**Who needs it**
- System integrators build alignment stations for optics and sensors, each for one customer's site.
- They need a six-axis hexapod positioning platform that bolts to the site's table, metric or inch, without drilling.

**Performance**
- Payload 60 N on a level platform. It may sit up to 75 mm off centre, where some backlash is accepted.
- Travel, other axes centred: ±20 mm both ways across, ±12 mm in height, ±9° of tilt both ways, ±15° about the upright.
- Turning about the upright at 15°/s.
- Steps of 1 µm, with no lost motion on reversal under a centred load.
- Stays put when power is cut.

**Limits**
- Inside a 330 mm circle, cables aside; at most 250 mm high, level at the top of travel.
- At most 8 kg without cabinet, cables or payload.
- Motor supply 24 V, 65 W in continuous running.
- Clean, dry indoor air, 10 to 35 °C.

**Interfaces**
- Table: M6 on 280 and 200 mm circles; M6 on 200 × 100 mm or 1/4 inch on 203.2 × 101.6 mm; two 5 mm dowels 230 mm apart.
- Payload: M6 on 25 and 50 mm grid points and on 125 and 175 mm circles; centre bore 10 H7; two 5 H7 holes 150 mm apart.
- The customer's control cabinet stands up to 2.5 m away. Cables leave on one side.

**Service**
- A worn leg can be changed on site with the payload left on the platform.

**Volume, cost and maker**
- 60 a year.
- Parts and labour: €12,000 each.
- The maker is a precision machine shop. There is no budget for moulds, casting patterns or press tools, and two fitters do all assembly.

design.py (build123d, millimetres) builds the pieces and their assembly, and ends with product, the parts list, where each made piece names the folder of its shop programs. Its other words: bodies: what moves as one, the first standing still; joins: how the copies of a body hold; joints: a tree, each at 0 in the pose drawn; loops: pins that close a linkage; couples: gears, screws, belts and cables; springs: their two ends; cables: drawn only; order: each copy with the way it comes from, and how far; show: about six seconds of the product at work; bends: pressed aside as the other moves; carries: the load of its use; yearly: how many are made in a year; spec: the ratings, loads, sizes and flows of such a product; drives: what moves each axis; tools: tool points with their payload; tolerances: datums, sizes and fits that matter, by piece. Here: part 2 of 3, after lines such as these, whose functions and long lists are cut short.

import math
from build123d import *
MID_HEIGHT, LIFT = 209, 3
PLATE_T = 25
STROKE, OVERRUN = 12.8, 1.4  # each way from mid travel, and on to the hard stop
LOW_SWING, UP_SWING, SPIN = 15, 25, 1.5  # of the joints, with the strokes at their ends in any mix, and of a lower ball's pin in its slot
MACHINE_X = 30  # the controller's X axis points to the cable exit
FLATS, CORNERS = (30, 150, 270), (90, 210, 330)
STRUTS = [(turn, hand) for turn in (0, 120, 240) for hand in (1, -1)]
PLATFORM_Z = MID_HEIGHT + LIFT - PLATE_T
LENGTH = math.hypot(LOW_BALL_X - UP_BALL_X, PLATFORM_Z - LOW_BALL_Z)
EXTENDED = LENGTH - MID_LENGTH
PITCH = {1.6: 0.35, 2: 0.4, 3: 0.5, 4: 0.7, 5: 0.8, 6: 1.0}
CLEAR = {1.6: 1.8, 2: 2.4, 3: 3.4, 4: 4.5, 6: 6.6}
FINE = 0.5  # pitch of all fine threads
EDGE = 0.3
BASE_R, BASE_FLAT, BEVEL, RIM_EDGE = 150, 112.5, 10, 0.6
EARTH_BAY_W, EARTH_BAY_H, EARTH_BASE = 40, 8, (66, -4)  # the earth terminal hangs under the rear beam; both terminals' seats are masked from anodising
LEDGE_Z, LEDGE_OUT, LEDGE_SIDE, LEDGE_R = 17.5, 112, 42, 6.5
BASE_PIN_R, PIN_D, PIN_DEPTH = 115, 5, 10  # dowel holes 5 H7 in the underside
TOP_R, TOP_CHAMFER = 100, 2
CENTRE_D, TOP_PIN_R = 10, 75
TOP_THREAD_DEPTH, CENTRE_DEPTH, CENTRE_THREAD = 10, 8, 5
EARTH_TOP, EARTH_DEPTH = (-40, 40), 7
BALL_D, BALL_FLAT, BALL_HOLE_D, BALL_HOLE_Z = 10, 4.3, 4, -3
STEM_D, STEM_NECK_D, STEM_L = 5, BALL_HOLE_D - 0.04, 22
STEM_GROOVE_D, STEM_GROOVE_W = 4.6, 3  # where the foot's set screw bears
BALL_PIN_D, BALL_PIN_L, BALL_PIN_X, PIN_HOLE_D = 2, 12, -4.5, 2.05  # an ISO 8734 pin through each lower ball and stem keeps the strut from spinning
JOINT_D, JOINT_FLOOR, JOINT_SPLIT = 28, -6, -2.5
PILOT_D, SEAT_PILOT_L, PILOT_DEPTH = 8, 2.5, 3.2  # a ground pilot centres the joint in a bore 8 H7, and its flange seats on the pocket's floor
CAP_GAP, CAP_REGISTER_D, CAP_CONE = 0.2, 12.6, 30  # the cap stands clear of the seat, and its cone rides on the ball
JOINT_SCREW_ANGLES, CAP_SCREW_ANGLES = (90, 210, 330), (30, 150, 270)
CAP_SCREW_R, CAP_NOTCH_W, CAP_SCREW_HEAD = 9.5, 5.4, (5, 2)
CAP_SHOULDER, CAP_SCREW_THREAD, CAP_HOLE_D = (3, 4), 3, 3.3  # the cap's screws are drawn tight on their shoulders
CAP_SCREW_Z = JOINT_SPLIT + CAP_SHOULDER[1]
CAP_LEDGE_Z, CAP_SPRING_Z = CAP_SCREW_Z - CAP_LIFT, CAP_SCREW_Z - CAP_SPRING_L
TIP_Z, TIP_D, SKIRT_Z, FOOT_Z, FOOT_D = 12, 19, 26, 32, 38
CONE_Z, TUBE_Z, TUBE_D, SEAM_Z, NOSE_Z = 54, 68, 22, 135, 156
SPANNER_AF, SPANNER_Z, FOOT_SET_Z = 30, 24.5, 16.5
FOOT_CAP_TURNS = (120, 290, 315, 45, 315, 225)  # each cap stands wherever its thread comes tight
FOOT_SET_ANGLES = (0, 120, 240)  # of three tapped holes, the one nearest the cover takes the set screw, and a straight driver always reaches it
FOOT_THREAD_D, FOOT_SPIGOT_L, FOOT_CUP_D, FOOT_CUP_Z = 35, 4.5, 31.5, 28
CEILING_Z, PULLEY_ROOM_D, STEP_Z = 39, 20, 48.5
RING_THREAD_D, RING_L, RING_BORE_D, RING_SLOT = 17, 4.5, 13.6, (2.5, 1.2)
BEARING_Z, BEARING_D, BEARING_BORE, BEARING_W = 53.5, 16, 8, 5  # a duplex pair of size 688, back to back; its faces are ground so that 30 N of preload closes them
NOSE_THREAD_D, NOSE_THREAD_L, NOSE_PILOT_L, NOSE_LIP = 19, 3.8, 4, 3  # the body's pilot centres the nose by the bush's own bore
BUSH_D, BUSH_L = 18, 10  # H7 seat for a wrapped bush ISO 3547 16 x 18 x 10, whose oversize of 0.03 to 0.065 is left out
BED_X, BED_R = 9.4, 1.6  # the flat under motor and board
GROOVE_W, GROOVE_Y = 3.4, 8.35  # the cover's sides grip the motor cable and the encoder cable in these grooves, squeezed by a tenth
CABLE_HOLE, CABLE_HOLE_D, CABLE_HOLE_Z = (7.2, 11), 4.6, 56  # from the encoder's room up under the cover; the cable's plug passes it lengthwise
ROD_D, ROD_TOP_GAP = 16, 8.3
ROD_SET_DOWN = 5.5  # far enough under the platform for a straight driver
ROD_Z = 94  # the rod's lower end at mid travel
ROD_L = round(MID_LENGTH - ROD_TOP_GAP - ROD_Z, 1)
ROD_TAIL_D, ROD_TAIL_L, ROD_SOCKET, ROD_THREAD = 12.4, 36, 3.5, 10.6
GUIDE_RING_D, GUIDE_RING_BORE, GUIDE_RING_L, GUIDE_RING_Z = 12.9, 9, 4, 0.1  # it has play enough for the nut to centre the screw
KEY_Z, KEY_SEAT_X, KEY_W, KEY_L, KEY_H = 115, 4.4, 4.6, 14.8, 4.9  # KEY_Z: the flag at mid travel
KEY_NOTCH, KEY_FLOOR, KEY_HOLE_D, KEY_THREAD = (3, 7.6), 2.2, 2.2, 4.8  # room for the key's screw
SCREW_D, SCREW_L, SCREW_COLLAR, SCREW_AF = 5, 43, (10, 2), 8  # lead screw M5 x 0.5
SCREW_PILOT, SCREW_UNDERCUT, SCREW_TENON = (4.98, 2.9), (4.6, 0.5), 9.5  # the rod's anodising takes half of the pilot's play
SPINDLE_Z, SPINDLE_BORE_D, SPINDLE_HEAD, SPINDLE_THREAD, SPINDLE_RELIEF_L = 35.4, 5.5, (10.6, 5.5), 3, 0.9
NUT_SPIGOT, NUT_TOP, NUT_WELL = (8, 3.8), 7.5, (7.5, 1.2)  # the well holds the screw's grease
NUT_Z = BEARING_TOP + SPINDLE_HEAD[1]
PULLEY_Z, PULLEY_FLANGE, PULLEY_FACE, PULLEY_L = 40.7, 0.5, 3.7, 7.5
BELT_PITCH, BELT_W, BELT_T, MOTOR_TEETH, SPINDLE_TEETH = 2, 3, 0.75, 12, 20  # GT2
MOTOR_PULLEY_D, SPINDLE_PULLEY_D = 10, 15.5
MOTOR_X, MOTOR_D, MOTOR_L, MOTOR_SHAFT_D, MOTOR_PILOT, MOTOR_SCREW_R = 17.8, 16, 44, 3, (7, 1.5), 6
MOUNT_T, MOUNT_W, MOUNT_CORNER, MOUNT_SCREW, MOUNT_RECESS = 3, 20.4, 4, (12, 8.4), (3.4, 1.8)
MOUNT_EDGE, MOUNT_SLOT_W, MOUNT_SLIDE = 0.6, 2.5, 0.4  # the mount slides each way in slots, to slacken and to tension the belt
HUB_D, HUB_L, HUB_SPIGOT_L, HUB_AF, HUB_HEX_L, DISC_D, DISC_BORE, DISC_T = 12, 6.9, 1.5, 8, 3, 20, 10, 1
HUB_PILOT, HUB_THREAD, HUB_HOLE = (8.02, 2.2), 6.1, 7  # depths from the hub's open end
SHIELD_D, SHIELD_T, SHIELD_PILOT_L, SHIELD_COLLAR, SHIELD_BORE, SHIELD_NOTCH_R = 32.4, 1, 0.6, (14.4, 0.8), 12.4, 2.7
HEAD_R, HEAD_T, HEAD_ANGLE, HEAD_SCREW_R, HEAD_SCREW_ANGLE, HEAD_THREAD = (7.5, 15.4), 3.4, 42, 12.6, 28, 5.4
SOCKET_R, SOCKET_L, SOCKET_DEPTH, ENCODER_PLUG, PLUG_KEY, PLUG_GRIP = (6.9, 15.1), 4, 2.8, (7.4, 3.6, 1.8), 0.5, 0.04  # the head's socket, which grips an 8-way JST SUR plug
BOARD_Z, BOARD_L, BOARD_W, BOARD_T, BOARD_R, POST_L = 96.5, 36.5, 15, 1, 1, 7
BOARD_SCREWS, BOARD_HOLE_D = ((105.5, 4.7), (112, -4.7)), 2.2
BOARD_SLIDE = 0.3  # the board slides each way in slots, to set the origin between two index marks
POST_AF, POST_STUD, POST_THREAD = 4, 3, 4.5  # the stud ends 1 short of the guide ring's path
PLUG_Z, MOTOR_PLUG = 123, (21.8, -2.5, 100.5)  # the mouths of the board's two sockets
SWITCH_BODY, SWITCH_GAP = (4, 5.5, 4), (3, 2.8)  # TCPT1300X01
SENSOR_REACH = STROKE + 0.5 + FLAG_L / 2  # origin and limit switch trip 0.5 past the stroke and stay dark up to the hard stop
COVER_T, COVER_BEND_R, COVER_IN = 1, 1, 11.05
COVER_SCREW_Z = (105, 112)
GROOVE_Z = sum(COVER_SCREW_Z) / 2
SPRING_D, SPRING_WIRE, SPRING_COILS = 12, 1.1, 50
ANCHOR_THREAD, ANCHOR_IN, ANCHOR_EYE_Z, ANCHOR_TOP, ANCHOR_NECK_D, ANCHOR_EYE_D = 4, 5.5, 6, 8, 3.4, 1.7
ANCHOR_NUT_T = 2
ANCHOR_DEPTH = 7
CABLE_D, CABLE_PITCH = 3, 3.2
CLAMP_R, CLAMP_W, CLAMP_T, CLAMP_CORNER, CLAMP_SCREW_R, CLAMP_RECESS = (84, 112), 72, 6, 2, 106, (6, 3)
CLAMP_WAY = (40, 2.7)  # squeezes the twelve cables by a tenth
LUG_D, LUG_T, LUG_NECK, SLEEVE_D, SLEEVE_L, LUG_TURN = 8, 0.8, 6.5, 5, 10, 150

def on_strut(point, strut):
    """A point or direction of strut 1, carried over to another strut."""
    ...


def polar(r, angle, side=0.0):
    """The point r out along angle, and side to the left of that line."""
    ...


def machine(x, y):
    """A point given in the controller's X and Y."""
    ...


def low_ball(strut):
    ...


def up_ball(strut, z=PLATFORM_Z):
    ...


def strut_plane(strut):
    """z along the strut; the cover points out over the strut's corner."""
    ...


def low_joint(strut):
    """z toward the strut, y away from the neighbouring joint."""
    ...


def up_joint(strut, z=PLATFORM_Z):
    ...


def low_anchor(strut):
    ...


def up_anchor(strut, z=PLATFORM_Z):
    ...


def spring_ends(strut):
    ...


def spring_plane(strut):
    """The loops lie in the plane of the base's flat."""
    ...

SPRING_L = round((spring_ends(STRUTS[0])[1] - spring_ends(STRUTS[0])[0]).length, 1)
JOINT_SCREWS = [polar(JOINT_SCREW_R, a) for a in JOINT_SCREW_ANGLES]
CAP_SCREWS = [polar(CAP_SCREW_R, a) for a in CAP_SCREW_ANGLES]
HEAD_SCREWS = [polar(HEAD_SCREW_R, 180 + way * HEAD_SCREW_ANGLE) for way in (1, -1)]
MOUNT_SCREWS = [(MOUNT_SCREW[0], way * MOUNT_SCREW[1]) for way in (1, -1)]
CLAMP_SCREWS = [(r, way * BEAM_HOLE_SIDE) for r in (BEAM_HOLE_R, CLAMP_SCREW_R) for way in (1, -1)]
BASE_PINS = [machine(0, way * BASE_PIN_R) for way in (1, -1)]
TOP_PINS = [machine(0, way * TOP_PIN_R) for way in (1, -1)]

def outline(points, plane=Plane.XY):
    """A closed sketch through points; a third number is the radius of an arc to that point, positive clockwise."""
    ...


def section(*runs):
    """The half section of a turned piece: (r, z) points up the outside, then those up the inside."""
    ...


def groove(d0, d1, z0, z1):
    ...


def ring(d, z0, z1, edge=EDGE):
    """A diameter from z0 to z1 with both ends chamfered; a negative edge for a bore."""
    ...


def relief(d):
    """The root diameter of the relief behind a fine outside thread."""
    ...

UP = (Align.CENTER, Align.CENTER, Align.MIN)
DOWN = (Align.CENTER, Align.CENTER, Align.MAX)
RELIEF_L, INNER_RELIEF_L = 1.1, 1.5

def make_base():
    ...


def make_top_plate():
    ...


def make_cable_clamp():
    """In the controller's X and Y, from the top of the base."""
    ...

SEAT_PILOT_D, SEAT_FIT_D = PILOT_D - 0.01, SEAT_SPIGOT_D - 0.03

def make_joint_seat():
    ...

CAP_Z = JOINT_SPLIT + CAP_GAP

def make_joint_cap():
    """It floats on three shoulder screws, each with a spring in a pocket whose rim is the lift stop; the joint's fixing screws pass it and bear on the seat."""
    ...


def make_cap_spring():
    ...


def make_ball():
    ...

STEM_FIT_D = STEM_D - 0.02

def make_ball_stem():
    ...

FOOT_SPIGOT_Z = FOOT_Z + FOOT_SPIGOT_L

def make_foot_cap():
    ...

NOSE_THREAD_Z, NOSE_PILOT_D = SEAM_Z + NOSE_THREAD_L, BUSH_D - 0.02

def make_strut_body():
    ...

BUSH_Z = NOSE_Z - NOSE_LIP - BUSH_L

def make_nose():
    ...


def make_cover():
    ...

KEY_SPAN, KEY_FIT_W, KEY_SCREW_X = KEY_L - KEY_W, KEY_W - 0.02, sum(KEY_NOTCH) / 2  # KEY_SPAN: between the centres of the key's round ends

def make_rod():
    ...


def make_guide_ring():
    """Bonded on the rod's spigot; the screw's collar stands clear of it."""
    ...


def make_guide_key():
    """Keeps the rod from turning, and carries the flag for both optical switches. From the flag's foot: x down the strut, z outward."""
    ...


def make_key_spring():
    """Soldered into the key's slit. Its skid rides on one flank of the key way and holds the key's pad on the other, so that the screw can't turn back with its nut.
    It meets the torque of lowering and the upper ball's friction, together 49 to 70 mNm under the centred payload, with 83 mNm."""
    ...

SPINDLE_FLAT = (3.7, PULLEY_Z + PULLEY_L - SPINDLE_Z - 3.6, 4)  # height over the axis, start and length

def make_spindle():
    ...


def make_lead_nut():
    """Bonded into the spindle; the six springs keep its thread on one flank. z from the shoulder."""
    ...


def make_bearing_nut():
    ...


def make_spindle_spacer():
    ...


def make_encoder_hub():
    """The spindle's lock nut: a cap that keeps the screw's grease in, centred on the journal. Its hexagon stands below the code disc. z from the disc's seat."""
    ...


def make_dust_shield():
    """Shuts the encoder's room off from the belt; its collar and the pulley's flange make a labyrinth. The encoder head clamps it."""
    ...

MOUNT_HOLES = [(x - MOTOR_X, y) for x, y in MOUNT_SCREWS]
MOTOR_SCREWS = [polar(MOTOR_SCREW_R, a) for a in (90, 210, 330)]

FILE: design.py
def make_motor_mount():
    """About the motor's axis."""
    with BuildPart() as mount:
        with BuildSketch() as plate:
            Rectangle(MOTOR_D, MOUNT_W)
            fillet(plate.vertices().group_by(Axis.X)[-1], MOUNT_CORNER)
        extrude(amount=MOUNT_T)
        chamfer(mount.edges().group_by(Axis.Z)[0], MOUNT_EDGE)
        Hole(MOTOR_PILOT[0] / 2)
        with Locations(*MOUNT_HOLES):
            Hole(2 / 2)
        with Locations(*[Plane((x, y, 0), z_dir=(0, 0, -1)) for x, y in MOTOR_SCREWS]):
            CounterBoreHole(CLEAR[1.6] / 2, MOUNT_RECESS[0] / 2, MOUNT_RECESS[1], MOUNT_T)
    return mount.part


BOARD_HOLES = [(z - BOARD_Z, -y) for z, y in BOARD_SCREWS]


def make_sensor_board():
    """x along the strut from the board's lower end; the two optical switches hang under it."""
    with BuildPart() as board:
        with BuildSketch():
            RectangleRounded(BOARD_L, BOARD_W, BOARD_R, align=(Align.MIN, Align.CENTER))
            with Locations(*BOARD_HOLES):
                SlotCenterToCenter(2 * BOARD_SLIDE, BOARD_HOLE_D, mode=Mode.SUBTRACT)
        extrude(amount=BOARD_T)
    return board.part


# ---------------------------------------------------------------- springs
ANCHOR_OUTSIDE = [*ring(ANCHOR_THREAD, -ANCHOR_IN, 0, 0.5)[:2], (ANCHOR_THREAD / 2, ANCHOR_NUT_T + 1), (ANCHOR_NECK_D / 2, ANCHOR_NUT_T + 1.3), *ring(ANCHOR_NECK_D, 0, ANCHOR_TOP, 0.7)[2:]]


def make_spring_anchor():
    with BuildPart() as anchor:
        revolve(section(ANCHOR_OUTSIDE), Axis.Z)
        with Locations(Plane((0, 0, ANCHOR_EYE_Z), z_dir=(1, 0, 0))):
            Hole(ANCHOR_EYE_D / 2)
    return anchor.part


def make_spring():
    with BuildPart() as spring:
        revolve(groove(SPRING_D - 2 * SPRING_WIRE, SPRING_D, 0, SPRING_L), Axis.Z)
    return spring.part


# ---------------------------------------------------------------- bought parts
def make_sleeve(bore, d, length):
    with BuildPart() as sleeve:
        Cylinder(d / 2, length, align=UP)
        Hole(bore / 2)
    return sleeve.part


def make_dowel(d, length):
    with BuildPart() as dowel:
        revolve(section(ring(d, 0, length, d / 10)), Axis.Z)
    return dowel.part


SCREW_OUTSIDE = [*ring(SCREW_D, -SCREW_L, 0, 0.4)[:2], (SCREW_D / 2, -SCREW_COLLAR[1]), *ring(SCREW_COLLAR[0], -SCREW_COLLAR[1], 0, 0.2), (SCREW_PILOT[0] / 2, 0),
                 (SCREW_PILOT[0] / 2, SCREW_PILOT[1] - 0.5), (4 / 2, SCREW_PILOT[1]), *ring(4, 0, SCREW_TENON, 0.5)[2:]]
SCREW_RELIEFS = [(relief(SCREW_D), -SCREW_COLLAR[1] - INNER_RELIEF_L, -SCREW_COLLAR[1]), (SCREW_UNDERCUT[0], 0, SCREW_UNDERCUT[1]), (3, SCREW_PILOT[1], SCREW_PILOT[1] + INNER_RELIEF_L)]


def make_lead_screw():
    """A thread grinder's screw with its end finished to order: the pilot centres it in the rod, and the collar seats on the rod's end. z from the collar's face."""
    with BuildPart() as screw:
        revolve(section(SCREW_OUTSIDE), Axis.Z)
        for d, z0, z1 in SCREW_RELIEFS:
            revolve(groove(d, SCREW_COLLAR[0], z0, z1), Axis.Z, mode=Mode.SUBTRACT)
        Box(SCREW_COLLAR[0] + 1, SCREW_AF, 2 * SCREW_L + 1, mode=Mode.INTERSECT)
    return screw.part


def make_optical_switch():
    """From the board's face; the flag passes along x."""
    with BuildPart() as switch:
        Box(*SWITCH_BODY, align=UP)
        with Locations((0, 0, SWITCH_BODY[2])):
            Box(SWITCH_BODY[0], *SWITCH_GAP, align=DOWN, mode=Mode.SUBTRACT)
    return switch.part


def pulley_d(teeth):
    return teeth * BELT_PITCH / math.pi - 0.51


PULLEY_SET_Z = (PULLEY_FLANGE + PULLEY_FACE + PULLEY_L) / 2


def make_pulley(teeth, d, bore, open_end=False):
    """With an open end it has no lower flange, and its teeth a lead-in."""
    start, r = 0 if open_end else PULLEY_FLANGE, pulley_d(teeth) / 2
    with BuildPart() as pulley:
        Cylinder(d / 2, PULLEY_L, align=UP)
        with BuildSketch(Plane.XY.offset(start)):
            Circle(d)
            Circle(r, mode=Mode.SUBTRACT)
            with PolarLocations(r - 0.2, teeth):
                Circle(0.56)
        extrude(amount=PULLEY_FLANGE + PULLEY_FACE - start, mode=Mode.SUBTRACT)
        if open_end:
            revolve(outline([(r - PULLEY_FLANGE, 0), (d, 0), (r + PULLEY_FLANGE, 2 * PULLEY_FLANGE)], Plane.XZ), Axis.Z, mode=Mode.SUBTRACT)
        Hole(bore / 2)
        with Locations(Plane((0, 0, PULLEY_SET_Z), z_dir=(1, 0, 0))):
            Cylinder(2 / 2, d, align=UP, mode=Mode.SUBTRACT)
    return pulley.part


def belt_loop(grow):
    big, small = pulley_d(SPINDLE_TEETH) / 2 + grow, pulley_d(MOTOR_TEETH) / 2 + grow
    a = math.degrees(math.acos((big - small) / MOTOR_X))
    with BuildSketch() as loop:
        with BuildLine():
            back = ThreePointArc(polar(big, a), (-big, 0), polar(big, -a))
            front = ThreePointArc(*[Vector(MOTOR_X, 0) + Vector(polar(small, k)) for k in (a, 0, -a)])
            Line(back @ 0, front @ 0)
            Line(back @ 1, front @ 1)
        make_face()
    return loop.sketch


def make_belt():
    with BuildPart() as belt:
        extrude(belt_loop(BELT_T), BELT_W, dir=(0, 0, 1))
        extrude(belt_loop(0), BELT_W, dir=(0, 0, 1), mode=Mode.SUBTRACT)
    return belt.part


MOTOR_TAG, MOTOR_TAG_L, MOTOR_SHAFT_FLAT, MOTOR_THREAD = (4.5, 3), 0.8, 1.3, 3.5


def make_gearmotor():
    with BuildPart() as motor:
        revolve(section([(MOTOR_PILOT[0] / 2 - 0.01, -MOTOR_PILOT[1]), (MOTOR_PILOT[0] / 2 - 0.01, 0), (MOTOR_D / 2, 0), (MOTOR_D / 2, 12.5), (MOTOR_D / 2 - EDGE, 12.8), (MOTOR_D / 2, 13.1), *ring(MOTOR_D, 0, MOTOR_L)[2:]]), Axis.Z)
        Hole(MOTOR_SHAFT_D / 2 + 0.02, 8)
        with Locations(*MOTOR_SCREWS):
            Cylinder(1.6 / 2, MOTOR_THREAD, align=UP, mode=Mode.SUBTRACT)
        with Locations(*[(MOTOR_TAG[0], way * MOTOR_TAG[1], MOTOR_L) for way in (1, -1)]):
            Box(1.5, 0.4, MOTOR_TAG_L, align=UP)
    return motor.part


def make_gearmotor_shaft():
    reach = STEP_Z + MOUNT_T - PULLEY_Z
    with BuildPart() as shaft:
        revolve(section(ring(MOTOR_SHAFT_D, -reach, 8)), Axis.Z)
        with Locations((MOTOR_SHAFT_FLAT + 1, 0, -reach)):
            Box(2, MOTOR_SHAFT_D, PULLEY_L, align=UP, mode=Mode.SUBTRACT)
    return shaft.part


SOCKET = Plane((*polar(sum(SOCKET_R) / 2, 180 - HEAD_ANGLE, -SOCKET_L), HEAD_T / 2), polar(1, 180 - HEAD_ANGLE), polar(1, 90 - HEAD_ANGLE))  # its mouth, z outward


def make_encoder_plug(less=0.0):
    """From the socket's mouth; one cut corner keys it."""
    with BuildPart() as plug:
        with BuildSketch(Plane.XY.offset(-SOCKET_DEPTH)) as face:
            Rectangle(ENCODER_PLUG[0] - less, ENCODER_PLUG[2])
            chamfer(face.vertices().group_by(Axis.X)[0].sort_by(Axis.Y)[0], PLUG_KEY)
        extrude(amount=ENCODER_PLUG[1])
    return plug.part


def make_encoder_head():
    inner, outer = HEAD_R
    plug = make_encoder_plug(PLUG_GRIP)
    with BuildPart() as head:
        extrude(outline([polar(inner, 180 - HEAD_ANGLE), polar(outer, 180 - HEAD_ANGLE), (*polar(outer, 180 + HEAD_ANGLE), -outer), polar(inner, 180 + HEAD_ANGLE), (*polar(inner, 181 - HEAD_ANGLE), inner)]), HEAD_T, dir=(0, 0, 1))
        with Locations(SOCKET):
            Box(SOCKET_R[1] - SOCKET_R[0], HEAD_T, SOCKET_L + 0.5, align=DOWN)
            add(plug, mode=Mode.SUBTRACT)
        with Locations(*HEAD_SCREWS):
            Hole(BOARD_HOLE_D / 2)
    return head.part


def shank(d, length):
    return [(0.38 * d, -length), (d / 2, 0.12 * d - length), (d / 2, 0)]


def make_cap_screw(d, length):
    head, key = {1.6: (3, 1.5), 2: (3.8, 1.5), 3: (5.5, 2.5), 4: (7, 3)}[d]
    with BuildPart() as screw:
        revolve(section([*shank(d, length), (head / 2, 0), *ring(head, 0, d, 0.08 * d)[2:]]), Axis.Z)
        with BuildSketch(Plane.XY.offset(d)):
            RegularPolygon(key / 2, 6, major_radius=False)
        extrude(amount=-0.55 * d, mode=Mode.SUBTRACT)
    return screw.part


def make_shoulder_screw():
    """From the underside of its head."""
    (d, length), (head, high) = CAP_SHOULDER, CAP_SCREW_HEAD
    with BuildPart() as screw:
        revolve(section([*[(r, z - length) for r, z in shank(2, CAP_SCREW_THREAD)], (d / 2, -length), (d / 2, 0), (head / 2, 0), *ring(head, 0, high)[2:]]), Axis.Z)
        with BuildSketch(Plane.XY.offset(high)):
            RegularPolygon(2 / 2, 6, major_radius=False)
        extrude(amount=-0.7 * high, mode=Mode.SUBTRACT)
    return screw.part


def make_board_spacer():
    with BuildPart() as post:
        with BuildSketch():
            RegularPolygon(POST_AF / 2, 6, major_radius=False)
        extrude(amount=POST_L)
        revolve(section(shank(2, POST_STUD)), Axis.Z)
        with Locations((0, 0, POST_L)):
            Hole(2 / 2, POST_THREAD)
    return post.part


def make_pan_screw(d, length):
    with BuildPart() as screw:
        revolve(section([*shank(d, length), (d, 0), (d, 0.35 * d), (0.6 * d, 0.8 * d, -0.7 * d)]), Axis.Z)
        with Locations(*[Pos(0, 0, 0.8 * d) * Rot(0, 0, a) for a in (0, 90)]):
            Box(d, 0.22 * d, 0.45 * d, align=DOWN, mode=Mode.SUBTRACT)
    return screw.part


def make_set_screw(d, length):
    with BuildPart() as screw:
        revolve(section(shank(d, length)), Axis.Z)
        with BuildSketch():
            RegularPolygon({2: 0.9, 3: 1.5}[d] / 2, 6, major_radius=False)
        extrude(amount=-0.6 * d, mode=Mode.SUBTRACT)
    return screw.part


def make_thin_nut():
    with BuildPart() as nut:
        with BuildSketch():
            RegularPolygon(7 / 2, 6, major_radius=False)
        extrude(amount=ANCHOR_NUT_T)
        revolve(section(ring(8.2, 0, ANCHOR_NUT_T, 0.55), [(ANCHOR_THREAD / 2, 0), (ANCHOR_THREAD / 2, ANCHOR_NUT_T)]), Axis.Z, mode=Mode.INTERSECT)
    return nut.part


LUG_AXIS_Z = SLEEVE_D / 2 + 0.1


def make_earth_lug():
    with BuildPart() as lug:
        with BuildSketch():
            Circle(LUG_D / 2)
            Rectangle(LUG_NECK, 3, align=(Align.MIN, Align.CENTER))
        extrude(amount=LUG_T)
        with Locations((LUG_NECK, 0, 0)):
            Box(1, 3, LUG_AXIS_Z + 1, align=(Align.MAX, Align.CENTER, Align.MIN))
        with Locations(Plane((LUG_NECK - 1, 0, LUG_AXIS_Z), z_dir=(1, 0, 0))):
            Cylinder(1.7, 6, align=UP)
        Hole(4.3 / 2)
    return lug.part


# ---------------------------------------------------------------- where the pieces sit
def along(z, x=0.0, y=0.0, turn=0.0):
    return Pos(x, y, z) * Rot(0, 0, turn)


def from_below(z, x=0.0, y=0.0):
    return Pos(x, y, z) * Rot(180, 0, 0)


def outward(z, x, y=0.0):
    """A piece whose own z points toward the cover."""
    return Pos(x, y, z) * Rot(0, 90, 0)


def six(*places):
    """Those places in each of the six struts."""
    return [strut_plane(s).location * place for s in STRUTS for place in places]


FOOT_CAP_PLACES = [place * Rot(0, 0, turn) for place, turn in zip(six(along(0)), FOOT_CAP_TURNS)]
FOOT_SET_PLACES = [place * Rot(0, 0, max(FOOT_SET_ANGLES, key=lambda a: polar(1, turn + a)[0])) for place, turn in zip(FOOT_CAP_PLACES, FOOT_CAP_TURNS)]


def lug_place(point, z, turn):
    """A terminal that hangs under a face."""
    return Pos(*machine(*point), z) * Rot(0, 0, turn) * Rot(180, 0, 0)


ROD_AT = ROD_Z + EXTENDED
MOTOR_Z, HUB_Z, BOARD_X = STEP_Z + MOUNT_T, PULLEY_Z - HUB_L, BED_X + POST_L
SHIELD_Z, KEY_PLACE = CEILING_Z - SHIELD_T, outward(KEY_Z + EXTENDED, KEY_SEAT_X)
PLUG_PLACE = along(SHIELD_Z - HEAD_T) * SOCKET.location
JOINT_PLACES = [low_joint(s).location for s in STRUTS] + [up_joint(s).location for s in STRUTS]
STEM_PLACES = [strut_plane(s).location * Rot(0, 0, 90 - 90 * s[1]) for s in STRUTS] + six(from_below(LENGTH))
ANCHOR_PLACES = ([Plane(low_anchor(s), on_strut((1, 0, 0), s), (0, 0, 1)).location for s in STRUTS]
                 + [Plane(up_anchor(s), on_strut((1, 0, 0), s), (0, 0, -1)).location for s in STRUTS])
CLAMP_PLACE = along(PLATE_T, turn=MACHINE_X)
LUG_PLACES = [lug_place(EARTH_BASE, EARTH_BAY_H, LUG_TURN), lug_place(EARTH_TOP, PLATFORM_Z, -60)]
SET_L = 5

if __name__ == "__main__":
    def copies(piece, places):
        return [place * piece for place in places]

    assembly = Compound(children=[
        make_base(),  # Base-1
        along(PLATFORM_Z) * make_top_plate(),  # Top plate-1
        *copies(make_joint_seat(), JOINT_PLACES),  # Joint seat
        *copies(make_joint_cap(), JOINT_PLACES),  # Joint cap
        *copies(make_cap_screw(3, 8), [p * Pos(x, y, JOINT_SPLIT) for p in JOINT_PLACES for x, y in JOINT_SCREWS]),  # Joint screw
        *copies(make_shoulder_screw(), [p * Pos(x, y, CAP_SCREW_Z) for p in JOINT_PLACES for x, y in CAP_SCREWS]),  # Cap screw
        *copies(make_cap_spring(), [p * Pos(x, y, CAP_SPRING_Z) for p in JOINT_PLACES for x, y in CAP_SCREWS]),  # Cap spring
        *copies(make_ball(), STEM_PLACES),  # Ball
        *copies(make_ball_stem(), STEM_PLACES),  # Ball stem
        *copies(make_dowel(BALL_PIN_D, BALL_PIN_L), [p * outward(0, BALL_PIN_X) for p in STEM_PLACES[:6]]),  # Ball pin
        *copies(make_set_screw(3, SET_L), [p * outward(FOOT_SET_Z, STEM_GROOVE_D / 2 + SET_L) for p in FOOT_SET_PLACES] + six(outward(ROD_AT + ROD_L - ROD_SET_DOWN, STEM_FIT_D / 2 + SET_L))),  # Stem set screw
        *copies(make_foot_cap(), FOOT_CAP_PLACES),  # Foot cap
        *copies(make_strut_body(), six(along(0))),  # Strut body
        *copies(make_nose(), six(along(0))),  # Nose
        *copies(make_sleeve(ROD_D, BUSH_D, BUSH_L), six(along(BUSH_Z))),  # Rod bush
        *copies(make_rod(), six(along(ROD_AT))),  # Rod
        *copies(make_guide_ring(), six(along(ROD_AT + GUIDE_RING_Z))),  # Guide ring
        *copies(make_guide_key(), six(KEY_PLACE)),  # Guide key
        *copies(make_key_spring(), six(KEY_PLACE)),  # Key spring
        *copies(make_cap_screw(2, 6), six(KEY_PLACE * Pos(KEY_SCREW_X, 0, KEY_FLOOR))),  # Key screw
        *copies(make_lead_screw(), six(along(ROD_AT))),  # Lead screw
        *copies(make_spindle(), six(along(SPINDLE_Z))),  # Spindle
        *copies(make_lead_nut(), six(along(NUT_Z))),  # Lead nut
        *copies(make_sleeve(BEARING_BORE, 10.6, BEARING_W), six(along(BEARING_Z), along(BEARING_Z + BEARING_W))),  # Bearing inner ring
        *copies(make_sleeve(10.7, BEARING_D, BEARING_W), six(along(BEARING_Z), along(BEARING_Z + BEARING_W))),  # Bearing outer ring
        *copies(make_bearing_nut(), six(along(BEARING_Z - RING_L))),  # Bearing nut
        *copies(make_spindle_spacer(), six(along(PULLEY_Z + PULLEY_L))),  # Spindle spacer
        *copies(make_pulley(SPINDLE_TEETH, SPINDLE_PULLEY_D, BEARING_BORE), six(along(PULLEY_Z))),  # Spindle pulley
        *copies(make_pulley(MOTOR_TEETH, MOTOR_PULLEY_D, MOTOR_SHAFT_D, open_end=True), six(along(PULLEY_Z, MOTOR_X))),  # Motor pulley
        *copies(make_set_screw(2, 3), six(outward(PULLEY_Z + PULLEY_SET_Z, SPINDLE_FLAT[0] + 3), outward(PULLEY_Z + PULLEY_SET_Z, MOTOR_X + MOTOR_SHAFT_FLAT + 3))),  # Pulley set screw
        *copies(make_belt(), six(along(PULLEY_Z + PULLEY_FLANGE + (PULLEY_FACE - BELT_W) / 2))),  # Belt
        *copies(make_gearmotor(), six(along(MOTOR_Z, MOTOR_X))),  # Gearmotor
        *copies(make_gearmotor_shaft(), six(along(MOTOR_Z, MOTOR_X))),  # Gearmotor shaft
        *copies(make_motor_mount(), six(along(STEP_Z, MOTOR_X))),  # Motor mount
        *copies(make_cap_screw(1.6, 4), six(*[from_below(STEP_Z + MOUNT_RECESS[1], MOTOR_X + x, y) for x, y in MOTOR_SCREWS])),  # Motor screw
        *copies(make_cap_screw(2, 12), six(*[from_below(CEILING_Z, x, y) for x, y in MOUNT_SCREWS])),  # Mount screw
        *copies(make_encoder_hub(), six(along(HUB_Z))),  # Encoder hub
        *copies(make_sleeve(DISC_BORE, DISC_D, DISC_T), six(along(HUB_Z - DISC_T))),  # Encoder disc
        *copies(make_dust_shield(), six(along(SHIELD_Z))),  # Dust shield
        *copies(make_encoder_head(), six(along(SHIELD_Z - HEAD_T))),  # Encoder head
        *copies(make_encoder_plug(), six(PLUG_PLACE)),  # Encoder plug
        *copies(make_cap_screw(2, 8), six(*[from_below(SHIELD_Z - HEAD_T, x, y) for x, y in HEAD_SCREWS])),  # Encoder screw
        *copies(make_board_spacer(), six(*[outward(z, BED_X, y) for z, y in BOARD_SCREWS])),  # Board spacer
        *copies(make_sensor_board(), six(Plane((BOARD_X, 0, BOARD_Z), (0, 0, 1), (1, 0, 0)).location)),  # Sensor board
        *copies(make_optical_switch(), six(*[Plane((BOARD_X, 0, KEY_Z + way * SENSOR_REACH), (0, 0, 1), (-1, 0, 0)).location for way in (-1, 1)])),  # Optical switch
        *copies(make_pan_screw(2, 4), six(*[outward(z, BOARD_X + BOARD_T, y) for z, y in BOARD_SCREWS])),  # Board screw
        *copies(make_cover(), six(along(0))),  # Cover
        *copies(make_pan_screw(2, 4), six(*[Pos(0, way * (COVER_IN + COVER_T), z) * Rot(-90 * way, 0, 0) for way in (1, -1) for z in COVER_SCREW_Z])),  # Cover screw
        *copies(make_spring_anchor(), ANCHOR_PLACES),  # Spring anchor
        *copies(make_thin_nut(), ANCHOR_PLACES),  # Anchor nut
        *copies(make_spring(), [spring_plane(s).location for s in STRUTS]),  # Spring
        CLAMP_PLACE * make_cable_clamp(),  # Cable clamp-1
        *copies(make_cap_screw(3, 8), [CLAMP_PLACE * Pos(x, y, CLAMP_T - CLAMP_RECESS[1]) for x, y in CLAMP_SCREWS]),  # Clamp screw
        *copies(make_earth_lug(), LUG_PLACES),  # Earth lug
        *copies(make_sleeve(3.4, SLEEVE_D, SLEEVE_L), [p * outward(LUG_AXIS_Z, LUG_NECK) for p in LUG_PLACES]),  # Earth lug sleeve
        *copies(make_cap_screw(4, 6), [p * Pos(0, 0, LUG_T) for p in LUG_PLACES]),  # Earth screw
    ])


# ---------------------------------------------------------------- product
NUMBERS = range(1, 7)
ALU, STAINLESS, BRONZE = "aluminium 6061-T6", "stainless steel 303", "phosphor bronze"
SATIN = "#c3c2c8 anodised aluminium"


def made(name, material, finish, *threads, **more):
    return {name: {"folder": name.lower().replace(" ", "_"), "material": material, "finish": finish, **({"threads": list(threads)} if threads else {}), **more}}


def thread(male, d, pitch, start, end):
    """Between two stations on the piece's axis, or two points."""
    start, end = [(0, 0, p) if isinstance(p, (int, float)) else tuple(p) for p in (start, end)]
    return {"male": male, "d": d, "pitch": pitch, "from": start, "to": end}


def anchor_threads(points, way):
    return [thread(False, ANCHOR_THREAD, PITCH[ANCHOR_THREAD], p, p + Vector(0, 0, way * ANCHOR_DEPTH)) for p in points]


def pulley_thread(bore, d):
    return [thread(False, 2, PITCH[2], (bore / 2, 0, PULLEY_SET_Z), (d / 2, 0, PULLEY_SET_Z))]


GEARMOTOR = "coreless DC servo motor 24 V 8 W, 16 mm, 7.5 mNm, with planetary gearbox 4.4:1"
DUPLEX = "ball bearing 688, 8 x 16 x 5, class P4, 15 degree contact, of a duplex pair matched back to back (DB) with 30 N preload"
LUG = "insulated ring terminal M4, blue"
pieces = {
    **made("Base", ALU, SATIN, *anchor_threads([low_anchor(s) for s in STRUTS], -1)),
    **made("Top plate", ALU, SATIN, *anchor_threads([up_anchor(s, 0) for s in STRUTS], 1)),
    **made("Joint seat", "stainless steel 420", "stainless steel"),
    **made("Joint cap", STAINLESS, "stainless steel"),
    **made("Ball stem", "alloy steel 42CrMo4", "blackened steel"),
    **made("Foot cap", ALU, SATIN, thread(True, FOOT_THREAD_D, FINE, FOOT_Z + RELIEF_L, FOOT_SPIGOT_Z)),
    **made("Strut body", ALU, SATIN, thread(False, FOOT_THREAD_D, FINE, FOOT_Z, CEILING_Z - INNER_RELIEF_L), thread(False, RING_THREAD_D, FINE, STEP_Z, BEARING_Z + EDGE - INNER_RELIEF_L),
           thread(True, NOSE_THREAD_D, FINE, SEAM_Z + RELIEF_L, NOSE_THREAD_Z)),
    **made("Nose", ALU, SATIN, thread(False, NOSE_THREAD_D, FINE, SEAM_Z, NOSE_THREAD_Z)),
    **made("Rod", "aluminium 7075-T6", SATIN, thread(False, 4, PITCH[4], ROD_SOCKET, ROD_THREAD)),
    **made("Guide ring", BRONZE, "bronze"),
    **made("Guide key", BRONZE, "bronze"),
    **made("Key spring", "stainless spring steel 301", "stainless steel", flexible=True),
    **made("Spindle", STAINLESS, "stainless steel", thread(True, BEARING_BORE, FINE, 0, SPINDLE_THREAD)),
    **made("Lead nut", BRONZE, "bronze", thread(False, SCREW_D, FINE, -NUT_SPIGOT[1], NUT_TOP - NUT_WELL[1])),
    **made("Bearing nut", STAINLESS, "stainless steel", thread(True, RING_THREAD_D, FINE, 0, RING_L)),
    **made("Spindle spacer", STAINLESS, "stainless steel"),
    **made("Encoder hub", STAINLESS, "stainless steel", thread(False, BEARING_BORE, FINE, HUB_L - HUB_THREAD, HUB_L - HUB_PILOT[1])),
    **made("Dust shield", ALU, "black anodised aluminium"),

    **made("Motor mount", STAINLESS, "stainless steel"),
    **made("Sensor board", "FR4", "green"),
    **made("Cover", "stainless steel 304", "stainless steel"),
    **made("Spring anchor", "brass C360", "brass", thread(True, ANCHOR_THREAD, PITCH[ANCHOR_THREAD], -ANCHOR_IN, ANCHOR_NUT_T + 1)),
    **made("Spring", "stainless steel 304", "stainless steel"),
    **made("Cable clamp", ALU, SATIN),
    **made("Cap spring", "stainless steel 304", "stainless steel"),
    "Lead screw": {"bought": "precision lead screw M5 x 0.5, hardened to 54 HRC, flanks then ground and lapped to Ra 0.2, lead within 0.003 in 25, pilot h5 within 0.005 of the thread's axis",
                   "material": "stainless steel 420", "finish": "stainless steel", "grams": 8,
                   "threads": [thread(True, SCREW_D, FINE, -SCREW_L, SCREW_RELIEFS[0][1]), thread(True, 4, PITCH[4], SCREW_RELIEFS[2][2], SCREW_TENON)]},
    "Ball": {"bought": "silicon nitride ball 10 mm, grade 5, with a 4 mm blind hole and a 2 mm cross hole", "material": "ceramic", "finish": "dark grey ceramic", "grams": 1.5},
    "Rod bush": {"bought": "PTFE-lined plain bush ISO 3547 16 x 18 x 10", "material": "PTFE-lined bronze", "finish": "bronze", "grams": 4},
    "Cap screw": {"bought": "socket shoulder screw M2, shoulder 3 x 4 within 0.025, head 5 x 2", "material": STAINLESS, "finish": "stainless steel", "grams": 0.6,
                  "threads": [thread(True, 2, PITCH[2], -CAP_SHOULDER[1], -CAP_SHOULDER[1] - CAP_SCREW_THREAD)]},
    "Ball pin": {"bought": "hardened dowel pin ISO 8734 2 x 12", "material": "bearing steel 100Cr6", "finish": "steel", "grams": 0.3},
    "Optical switch": {"bought": "slotted optical switch TCPT1300X01, gap 3, 5 V 0.06 W", "finish": "black plastic", "grams": 0.1},
    "Bearing inner ring": {"bought": DUPLEX, "material": "bearing steel 100Cr6", "finish": "steel", "grams": 1.3},
    "Bearing outer ring": {"bought": DUPLEX, "material": "bearing steel 100Cr6", "finish": "steel", "grams": 2.4},
    "Spindle pulley": {"bought": "timing pulley GT2, 20 teeth, bore 8", "material": ALU, "finish": "aluminium", "grams": 2, "threads": pulley_thread(BEARING_BORE, SPINDLE_PULLEY_D)},
    "Motor pulley": {"bought": "timing pulley GT2, 12 teeth, bore 3, one flange", "material": ALU, "finish": "aluminium", "grams": 1, "threads": pulley_thread(MOTOR_SHAFT_D, MOTOR_PULLEY_D)},
    "Belt": {"bought": "toothed belt GT2, 2 mm pitch, 68 long, 3 wide", "material": "rubber CR", "finish": "black rubber", "grams": 0.3},
    "Gearmotor": {"bought": GEARMOTOR, "finish": "steel", "grams": 47, "threads": [thread(False, 1.6, PITCH[1.6], (x, y, 0), (x, y, MOTOR_THREAD)) for x, y in MOTOR_SCREWS]},
    "Gearmotor shaft": {"bought": GEARMOTOR, "finish": "steel", "grams": 1},
    "Encoder disc": {"bought": "glass code disc 20 x 10, 382 lines and an index mark, for a reflective encoder", "material": "glass", "finish": "chrome", "grams": 0.6},
    "Encoder head": {"bought": "reflective optical encoder head, sine, cosine and index 1 Vpp, 5 V 0.2 W, with an 8-way socket", "finish": "black plastic", "grams": 2},
    "Encoder plug": {"bought": "keyed plug JST SUR, 8-way, on the encoder cable", "material": "PA6", "finish": "white plastic", "grams": 0.1},
    "Board spacer": {"bought": "hexagon standoff M2 x 7, male and female, stud 3 long, brass", "material": "brass", "finish": "brass", "grams": 0.8,
                     "threads": [thread(True, 2, PITCH[2], 0, -POST_STUD), thread(False, 2, PITCH[2], POST_L, POST_L - POST_THREAD)]},
    "Earth lug": {"bought": LUG, "material": "copper", "finish": "tin", "grams": 0.8},
    "Earth lug sleeve": {"bought": LUG, "material": "PVC", "finish": "#2448c0 plastic", "grams": 0.2},
    **{name: {"bought": size, "finish": "stainless steel"} for name, size in {
        "Joint screw": "ISO4762 M3x8", "Key screw": "ISO4762 M2x6", "Clamp screw": "ISO4762 M3x8", "Earth screw": "ISO4762 M4x6", "Mount screw": "ISO4762 M2x12", "Encoder screw": "ISO4762 M2x8",
        "Board screw": "ISO7045 M2x4", "Motor screw": "ISO4762 M1.6x4", "Cover screw": "ISO7045 M2x4", "Anchor nut": "ISO4035 M4"}.items()},
    "Stem set screw": {"bought": "ISO4026 M3x5", "finish": "blackened steel"},
    "Pulley set screw": {"bought": "ISO4026 M2x3", "finish": "blackened steel"},
}


def each(k, *names):
    """The copies that belong to strut k: "Name" if it has one, ("Name", n) if it has n."""
    counted = [(name, 1) if isinstance(name, str) else name for name in names]
    return [f"{name}-{(k - 1) * n + i + 1}" for name, n in counted for i in range(n)]


def at(k, x, y, z):
    return tuple(strut_plane(STRUTS[k - 1]).from_local_coords((x, y, z)))


def way_of(k, x, y, z):
    return tuple(Vector(at(k, x, y, z)) - Vector(at(k, 0, 0, 0)))


SLIDING = ("Rod", "Guide ring", "Guide key", "Key spring", "Key screw", "Lead screw")
bodies = {"base": ["Base-1"], "platform": ["Top plate-1", "Earth lug-2", "Earth lug sleeve-2", "Earth screw-2"]}
joins, joints, loops, couples, drives, springs = [], [], [], [], [], []
for k, strut in zip(NUMBERS, STRUTS):
    axis = way_of(k, 0, 0, 1)
    bodies["platform"] += each(k + 6, "Joint seat", "Joint cap", ("Joint screw", 3), ("Cap screw", 3), ("Cap spring", 3), "Spring anchor", "Anchor nut")
    bodies[f"strut {k}"] = each(k, "Strut body", "Foot cap", "Nose", "Rod bush", "Ball", "Ball stem", "Ball pin", "Stem set screw", ("Bearing outer ring", 2), "Bearing nut", "Belt", "Gearmotor", "Motor mount",
                                ("Motor screw", 3), ("Mount screw", 2), "Dust shield", "Encoder head", "Encoder plug", ("Encoder screw", 2), ("Board spacer", 2), "Sensor board", ("Optical switch", 2), ("Board screw", 2), "Cover", ("Cover screw", 4))
    bodies[f"rod {k}"] = each(k, *SLIDING) + each(k + 6, "Ball", "Ball stem", "Stem set screw")
    bodies[f"spindle {k}"] = each(k, "Spindle", "Lead nut", ("Bearing inner ring", 2), "Spindle spacer", "Spindle pulley", "Encoder hub", "Encoder disc") + [f"Pulley set screw-{2 * k - 1}"]
    bodies[f"motor {k}"] = each(k, "Gearmotor shaft", "Motor pulley") + [f"Pulley set screw-{2 * k}"]
    joins += [[*each(k, "Ball", "Ball stem"), "glue"], [*each(k + 6, "Ball", "Ball stem"), "glue"], [*each(k, "Encoder disc", "Encoder hub"), "glue"],
              [*each(k, "Ball pin", "Ball"), "glue"], [*each(k, "Lead nut", "Spindle"), "glue"], [*each(k, "Rod bush", "Nose"), "press"], [*each(k, "Encoder plug", "Encoder head"), "press"],
              [*each(k, "Guide ring", "Rod"), "glue"], [*each(k, "Key spring", "Guide key"), "solder"], *[[name, f"Sensor board-{k}", "solder"] for name in each(k, ("Optical switch", 2))]]
    joints += [{"name": f"lower ball {k}", "type": "ball", "on": "base", "moves": f"strut {k}", "at": at(k, 0, 0, 0), "axis": axis, "range": {"tilt": [-LOW_SWING, LOW_SWING], "lean": [-LOW_SWING, LOW_SWING], "turn": [-SPIN, SPIN]}},
               {"name": f"strut {k}", "type": "slide", "on": f"strut {k}", "moves": f"rod {k}", "at": at(k, 0, 0, NOSE_Z), "axis": axis, "range": [round(-STROKE - EXTENDED, 2), round(STROKE - EXTENDED, 2)]},
               {"name": f"spindle {k}", "type": "hinge", "on": f"strut {k}", "moves": f"spindle {k}", "at": at(k, 0, 0, BEARING_Z + BEARING_W), "axis": axis},
               {"name": f"motor {k}", "type": "hinge", "on": f"strut {k}", "moves": f"motor {k}", "at": at(k, MOTOR_X, 0, MOTOR_Z), "axis": axis}]
    if k == 1:
        joints += [{"name": "upper ball 1", "type": "ball", "on": "rod 1", "moves": "platform", "at": at(k, 0, 0, LENGTH), "axis": axis, "range": [-UP_SWING, UP_SWING]}]
    else:
        loops += [{"between": [f"rod {k}", "platform"], "type": "ball", "at": at(k, 0, 0, LENGTH), "axis": axis}]
    couples += [{"follows": f"spindle {k}", "drive": f"strut {k}", "ratio": -360 / FINE, "between": each(k, "Lead nut", "Lead screw")},
                {"follows": f"motor {k}", "drive": f"spindle {k}", "between": each(k, "Motor pulley", "Spindle pulley"), "belt": f"Belt-{k}"}]
    # 7.5 mNm x 4.4 x 20/12 x 0.85, less 2 mNm in the bearings and 5 N at key and bush: 105 N on the greased screw (friction 0.12, 0.41 mNm a newton), 77 N at friction 0.17.
    # Weight, springs and the payload ask 28 to 41 N with the load centred, and 1 to 70 N with it on the 175 circle.
    # 16 degrees a second about Z asks 11.6 mm/s; 12 mm/s is 10,600 rpm at the motor. The screw's lead angle of 2 degrees locks it without a brake.
    drives += [{"joint": f"strut {k}", "by": each(k, "Gearmotor", "Gearmotor shaft"), "rated": 75, "peak": 140, "speed": 12, "brake": False}]
    springs += [{"copy": f"Spring-{k}", "from": ["base", tuple(spring_ends(strut)[0])], "to": ["platform", tuple(spring_ends(strut)[1])]}]


def put(names, way, travel):
    return {"put": names, "from": tuple(way), "travel": travel}


def strut_steps(k):
    """One strut, built on the bench."""
    up, down, out, left, right = [way_of(k, *v) for v in ((0, 0, 1), (0, 0, -1), (1, 0, 0), (0, 1, 0), (0, -1, 0))]
    one = lambda *names: each(k, *names)
    low, high = 2 * k - 1, 2 * k
    return [
        {"put": one("Strut body")},
        {"group": f"spindle {k}", "steps": [
            {"put": one("Spindle")}, put(one("Lead nut"), up, 10),
            *[put([f"Bearing inner ring-{n}", f"Bearing outer ring-{n}"], down, 35) for n in (high, low)]]},
        put([f"@spindle {k}"], down, 50), put(one("Bearing nut"), down, 25), put(one("Spindle spacer"), down, 25), put(one("Spindle pulley"), down, 20),
        {"put": one("Belt"), "in_place": "threaded"}, put(one("Dust shield"), down, 12),
        {"group": f"read head {k}", "steps": [{"put": one("Encoder head")}, put(one("Encoder plug"), way_of(k, *SOCKET.z_dir), 5)]},
        put([f"@read head {k}"], down, 12), put(one(("Encoder screw", 2)), down, 15),
        {"group": f"code wheel {k}", "steps": [{"put": one("Encoder hub")}, put(one("Encoder disc"), down, 8)]},
        put([f"@code wheel {k}"], down, 15), put([f"Pulley set screw-{low}"], out, 20),
        {"group": f"rod {k}", "steps": [{"put": one("Rod")}, put(one("Guide ring"), down, 8), put(one("Lead screw"), down, 14)]},
        put([f"@rod {k}"], up, 95),
        {"group": f"key {k}", "steps": [{"put": one("Guide key")}, put(one("Key spring"), out, 6)]},
        put([f"@key {k}"], out, 15), put(one("Key screw"), out, 15),
        {"group": f"nose {k}", "steps": [{"put": one("Nose")}, put(one("Rod bush"), down, 25)]},
        put([f"@nose {k}"], up, 45),
        {"group": f"motor {k}", "steps": [
            {"put": one("Gearmotor", "Gearmotor shaft")}, put(one("Motor mount"), down, 15), put(one(("Motor screw", 3)), down, 15),
            put(one("Motor pulley"), down, 12), put([f"Pulley set screw-{high}"], out, 8)]},
        {"put": [f"@motor {k}"], "path": [way_of(k, 0.05 - MOUNT_SLIDE, 0, 0), way_of(k, 0, 0, 9), way_of(k, 20, 0, 0)]},
        put(one(("Mount screw", 2)), down, 22), put(one("Foot cap"), down, 10),
        put(one(("Board spacer", 2)), out, 20), {"group": f"board {k}", "steps": [{"put": one("Sensor board")}, put(one(("Optical switch", 2)), way_of(k, -1, 0, 0), 6)]},
        put([f"@board {k}"], out, 20), put(one(("Board screw", 2)), out, 25),
        put(one("Cover"), out, 35), put(one(("Cover screw", 4))[:2], left, 12), put(one(("Cover screw", 4))[2:], right, 12)]


def joint_steps(n):
    """One spherical joint, closed and preloaded on the bench, then screwed into its plate."""
    way, stem = Plane(JOINT_PLACES[n - 1]).z_dir, Plane(STEM_PLACES[n - 1])
    pin = [put(each(n, "Ball pin"), stem.x_dir, 14)] if n in NUMBERS else []
    return [{"group": f"joint {n}", "steps": [
        {"put": each(n, "Joint seat")},
        {"group": f"ball stud {n}", "steps": [{"put": each(n, "Ball stem")}, put(each(n, "Ball"), -stem.z_dir, 10), *pin]},
        put([f"@ball stud {n}"], way, 10), put(each(n, "Joint cap"), way, 30), put(each(n, ("Cap spring", 3)), way, 8), put(each(n, ("Cap screw", 3)), way, 12)]},
        put([f"@joint {n}"], way, 30), put(each(n, ("Joint screw", 3)), way, 30)]


def anchor_and_earth_steps(first, n, way):
    """An anchor's neck is wider than its nut's core, so the nut is run on from the threaded end first; it is locked once the eye lies along the base's flat."""
    return [*[step for k in NUMBERS for step in (
        {"group": f"anchor {first + k}", "steps": [{"put": each(first + k, "Spring anchor")}, put(each(first + k, "Anchor nut"), -Vector(way), 12)]}, put([f"@anchor {first + k}"], way, 20))],
            put(each(n, "Earth lug", "Earth lug sleeve"), (0, 0, -1), 12), put(each(n, "Earth screw"), (0, 0, -1), 20)]


# Every screw and thread in a strut or joint, but for the lead screw's own, goes in with medium thread lock.
# A joint's cap screws are tightened on their shoulders to 0.2 Nm.
# With the seats screwed in, a gauge ball in each is probed against the plate's face and dowel holes; the twelve centres, known to 0.003, are the controller's model.
# The lead nut is lapped to its own screw. The spindle's bearings go in with their marked faces together.
# The key's spring is tinned with acid flux, rinsed, and soldered while a jig loads it as in use, so that it bears on metal at both ends of the slit; its bend is then set until a gauge reads 10 to 11 N at the fitted height.
# The encoder cable goes down the channel, plug first, and is plugged into the head below the foot; both cables lie in their grooves when the cover is screwed on.
# Lead screw, nut, key way and balls get a low-outgassing PFPE grease with PTFE; the screw gets more through the key way every 2,000 hours, with the cover off and the rod run out.
# The slack belt is led over the spindle's pulley and out through the window. The motor's open pulley drops into it, and the mount is drawn out with 10 N and screwed tight.
# The code disc is centred and bonded on its hub on the bench, and comes off with it for service.
# Each strut is turned on its lower stem until its cover points over the corner, and locked. A jig then holds struts and platform, while the rods run out on to the upper stems.
# To change a strut, prop the platform 14 above mid travel, loosen the strut's two set screws, run it in, and lift it off its stems.
# Each spring is hooked below and stretched to its upper anchor
RUN_IN = 15  # the rods stand this far in while the platform is lowered
order = [
    {"put": ["Base-1"]},
    *anchor_and_earth_steps(0, 1, (0, 0, 1)),
    *[step for k in NUMBERS for step in joint_steps(k)],
    *[step for k in NUMBERS for step in ({"group": f"strut {k}", "steps": strut_steps(k)}, put([f"@strut {k}"], way_of(k, 0, 0, 1), 15),
                                         put(each(k, "Stem set screw"), Plane(FOOT_SET_PLACES[k - 1]).x_dir, 12))],
    {"group": "platform", "steps": [{"put": ["Top plate-1"]}, *[step for k in NUMBERS for step in joint_steps(k + 6)], *anchor_and_earth_steps(6, 2, (0, 0, -1))]},
    {**put(["@platform"], (0, 0, 1), 40), "aside": {name: way_of(k, 0, 0, -RUN_IN) for k in NUMBERS for name in each(k, *SLIDING)}},
    *[put(each(k + 6, "Stem set screw"), way_of(k, 1, 0, 0), 10) for k in NUMBERS],
    *[put(each(k, "Spring"), on_strut((0, -1, 0), s), 30) for k, s in zip(NUMBERS, STRUTS)],
    put(["Cable clamp-1"], (*machine(1, 0), 0), 40), put([f"Clamp screw-{n}" for n in range(1, 5)], (0, 0, 1), 12)]


def strut_lengths(x=0, y=0, z=0, u=0, v=0, w=0):
    """The struts' strokes for a pose of the platform, from mid travel, about the middle of its top face."""
    turn = Rot(0, 0, MACHINE_X)
    pose = Pos(0, 0, MID_HEIGHT) * turn * Pos(x, y, z) * Rot(u, v, w) * turn.inverse()
    return {f"strut {k}": round(((pose * Pos(up_ball(s, -PLATE_T))).position - low_ball(s)).length - LENGTH, 2) for k, s in zip(NUMBERS, STRUTS)}


show = [{"move": {**strut_lengths(**pose), **{f"lower ball {k}.turn": 0 for k in NUMBERS}}, "seconds": 0.6} for pose in (
    {"z": 14}, {"z": -14}, {"x": 27.5}, {"x": -27.5}, {"y": 25}, {"y": -25}, {"u": 11.5}, {"u": -11.5}, {"v": 10.5}, {"v": -10.5}, {"w": 19}, {"w": -19}, {"z": LIFT})]

# Supply, all from the controller in its own cabinet, whose inhibit input and stop button cut the six drives:
#   motor rail 24 V, 0.45 A rated and 0.9 A peak a strut: one H-bridge each, by the strut's motor cable to J1 of its board, on by J2 and two leads to the motor, red from pin 2 (M+) and black from pin 1 (M-);
#   sensor rail 5 V, 0.03 A a strut: by the same cable to the board, whose origin and limit signals go back to that axis's inputs;
#   encoder rail 5 V, 0.04 A a strut: by the strut's encoder cable to the head's socket, with sine, cosine and index back to that axis's interpolator.
# A strut is homed on the first index mark past its origin switch, which only picks the turn; the board is slid in its slots until that edge lies midway between two marks,
# which takes 0.25 at most, and both switches still trip between the stroke's end and the hard stop.
# The twelve cables run on for 3 m past the clamp to their D-sub plugs at the controller, which are left out with it
# Between the cover's grip and the clamp, each cable is 18 or more longer than the straight way at the worst mix of stroke ends; the fitter marks that length on its jacket.
LOOPS = {  # where the motor cable and the encoder cable of each strut hang, and their places in the clamp from the front
    1: (([(-23, -42, 66), (-20, -10, 30), (2, 9, 16), (37, 20, 22)], 4), ([(-29, -43, 70), (-27, -3, 40), (1, 16, 21), (31, 24, 20)], 5)),
    2: (([(12, -29, 78), (17, -4, 50), (38, 13, 32)], 3), ([(19, -33, 74), (27, -5, 48), (47, 11, 32)], 2)),
    3: (([(43, -2, 75), (41, 2, 51), (52, 11, 34)], 1), ([(60, 1, 81), (53, -1, 56), (57, 7, 36)], 0)),
    4: (([(23, 46, 80), (22, 38, 57), (35, 39, 36)], 10), ([(27, 53, 85), (24, 43, 55), (33, 43, 35)], 11)),
    5: (([(-24, 45, 85), (-5, 25, 63), (19, 25, 44)], 9), ([(-31, 40, 75), (-9, 16, 53), (19, 22, 46)], 8)),
    6: (([(-36, -14, 73), (-19, -11, 43), (-4, 9, 20), (18, 25, 16)], 6), ([(-48, 23, 78), (-37, 45, 47), (-17, 53, 27), (15, 37, 10)], 7))}


def hanging(start, points, end):
    """Points of a free loop, each heading from the one before to the one after."""
    run = [Vector(p) for p in (start, *points, end)]
    return [["base", tuple(b), tuple(((b - a).normalized() + (c - b).normalized()).normalized())] for a, b, c in zip(run, run[1:], run[2:])]


def in_strut(k, *stations):
    return [[f"strut {k}", at(k, *point), way_of(k, *Vector(way).normalized())] for point, way in stations]


def to_controller(inside, loop, place):
    side, height = (place - 5.5) * CABLE_PITCH, PLATE_T + CLAMP_WAY[1] / 2
    clamped = [["base", (*machine(r, side), height), (*machine(1, 0), 0)] for r in (CLAMP_R[0] - 10, CLAMP_R[1] + 6)]
    return {"d": CABLE_D, "finish": "black rubber", "through": inside + hanging(inside[-1][1], loop, clamped[0][1]) + clamped}


def through_groove(way):
    """Out of the cover's grip on that side, and toward the middle."""
    y = way * (GROOVE_Y + COVER_IN) / 2
    return [((5, y, GROOVE_Z), (-1, 0, 0)), ((-6, y, GROOVE_Z), (-1, 0, 0)), ((-18, 0.8 * y, GROOVE_Z - 4), (-0.8, -0.2 * way, -0.55))]


cables = []
plug_back = Plane(PLUG_PLACE * Pos(0, 0, ENCODER_PLUG[1] - SOCKET_DEPTH))
for k in NUMBERS:
    motor = in_strut(k, ((10, -(GROOVE_Y + COVER_IN) / 2, GROOVE_Z), (-1, 0, 0)), *through_groove(-1))
    encoder = in_strut(k, ((*CABLE_HOLE, CEILING_Z + 2), (0, 0, 1)), ((7.7, 9.5, CABLE_HOLE_Z), (0.05, 0, 1)), ((12, 9.5, 76), (0.2, 0, 1)), ((14.5, 9.5, GROOVE_Z - 9.5), (0, 0, 1)), *through_groove(1))
    cables += [to_controller(inside, *loop) for inside, loop in zip((motor, encoder), LOOPS[k])]
    # The motor cable's six cores, from its plug round the board's edge to the end of its jacket
    cables += [{"d": 1.8, "finish": "grey plastic",
                "through": in_strut(k, ((BOARD_X + 2.8, 0, PLUG_Z), (0, 0, -1)), ((20.7, -2.2, 117), (0.35, -0.65, -0.7)), ((19.7, -7.5, 111.8), (-0.6, -0.55, -0.6))) + motor[:1]}]
    # The encoder cable's eight cores, from the end of its jacket to the plug
    cables += [{"d": 1.3, "finish": "grey plastic", "through": in_strut(k, (tuple(plug_back.origin), tuple(plug_back.z_dir)), ((3, 12.2, plug_back.origin.Z), (1, -0.1, 0)), ((*CABLE_HOLE, CEILING_Z + 2), (0, 0, 1)))}]
    cables += [{"d": 0.8, "finish": finish, "through": in_strut(k, ((MOTOR_X + MOTOR_TAG[0], way * MOTOR_TAG[1], MOTOR_Z + MOTOR_L + MOTOR_TAG_L), (1, 0, 0.6)), ((25, way * 1.5 + MOTOR_PLUG[1] * 0.6, 99), (0, -0.5 * way, 1)),
                                                                ((MOTOR_PLUG[0], MOTOR_PLUG[1] + way / 2, MOTOR_PLUG[2]), (-1, 0, 0)))} for way, finish in ((-1, "red plastic"), (1, "black plastic"))]
top_lug, base_lug = [Plane(place * outward(LUG_AXIS_Z, LUG_NECK + SLEEVE_L)) for place in LUG_PLACES[::-1]]
cables += [{"d": 3.2, "finish": "#86b532 plastic", "through": [
    ["platform", tuple(top_lug.origin), tuple(top_lug.z_dir)],
    *hanging(top_lug.origin, [(-26, -18, 159), (-5, -14, 112), (-1, 4, 45), (10, 30, 11)], base_lug.origin),
    ["base", tuple(base_lug.origin), tuple(-base_lug.z_dir)]]}]


def fit(at, size, **more):
    return {"at": list(at), "size": size, **more}


def pocket_fits(joints):
    """The pilot bore and the floor of each pocket, which place a ball's centre; what error is left is measured and calibrated out."""
    return [feature for joint in joints for feature in (fit(joint.from_local_coords((0, 0, JOINT_FLOOR - PILOT_DEPTH / 2)), "H7", d=PILOT_D, position=0.04),
                                                        {"at": list(joint.from_local_coords((-PILOT_D, 0, JOINT_FLOOR))), "place": 0.05})]


tolerances = {
    "Base": {"general": "ISO 2768-fH", "datums": [[*polar(BASE_R - 5, CORNERS[0], LEDGE_SIDE / 2), 0], *[[*p, PIN_DEPTH / 2] for p in BASE_PINS]],
             "features": [fit((*p, PIN_DEPTH / 2), "H7", d=PIN_D, position=0.05) for p in BASE_PINS] + pocket_fits([low_joint(s) for s in STRUTS])},
    "Top plate": {"general": "ISO 2768-fH", "datums": [[0, TOP_R - 5, PLATE_T], *[[*p, PLATE_T - PIN_DEPTH / 2] for p in TOP_PINS]],
                  "features": [fit((0, 0, PLATE_T - CENTRE_DEPTH / 2), "H7", d=CENTRE_D)]
                  + [fit((*p, PLATE_T - PIN_DEPTH / 2), "H7", d=PIN_D, position=0.05) for p in TOP_PINS] + pocket_fits([up_joint(s, 0) for s in STRUTS])},
    # The socket is ground to R5.01 +0.01 in one holding with pilot and underside, its centre within 0.01 of its place, and blued with a ball.
    "Joint seat": {"general": "ISO 2768-fH", "datums": [[-CAP_SCREW_R, 0, JOINT_FLOOR], [-SEAT_PILOT_D / 2, 0, JOINT_FLOOR - 1]], "features": [
        fit((-SEAT_PILOT_D / 2, 0, JOINT_FLOOR - 1), "h5", ra=0.4), fit((-SEAT_FIT_D / 2, 0, JOINT_SPLIT / 2), "h8"), {"at": [-CAP_SCREW_R, 0, JOINT_SPLIT], "place": 0.02}]},
    # The cone is bored to a gauge ball, within 0.03 in height; with the ledges, the seat and the screws, the lift is 0.05 to 0.25.
    "Joint cap": {"general": "ISO 2768-fH", "datums": [[-CAP_SCREW_R, 0, CAP_Z], [-CAP_REGISTER_D / 2, 0, CAP_Z / 2]], "features": [
        fit((0, 0, CAP_Z / 2), "H8", d=CAP_REGISTER_D), *[{"at": [*polar(CAP_SCREW_R + CAP_NOTCH_W / 2, a), CAP_LEDGE_Z], "place": 0.02} for a in CAP_SCREW_ANGLES]]},
    "Ball stem": {"features": [fit((0, STEM_FIT_D / 2, STEM_L - 2), "h7"), fit((0, STEM_NECK_D / 2, BALL_HOLE_Z / 2), "h7")]},
    "Foot cap": {"general": "ISO 2768-fH", "features": [fit((0, 0, STEM_L - 2), "H7", d=STEM_D)]},
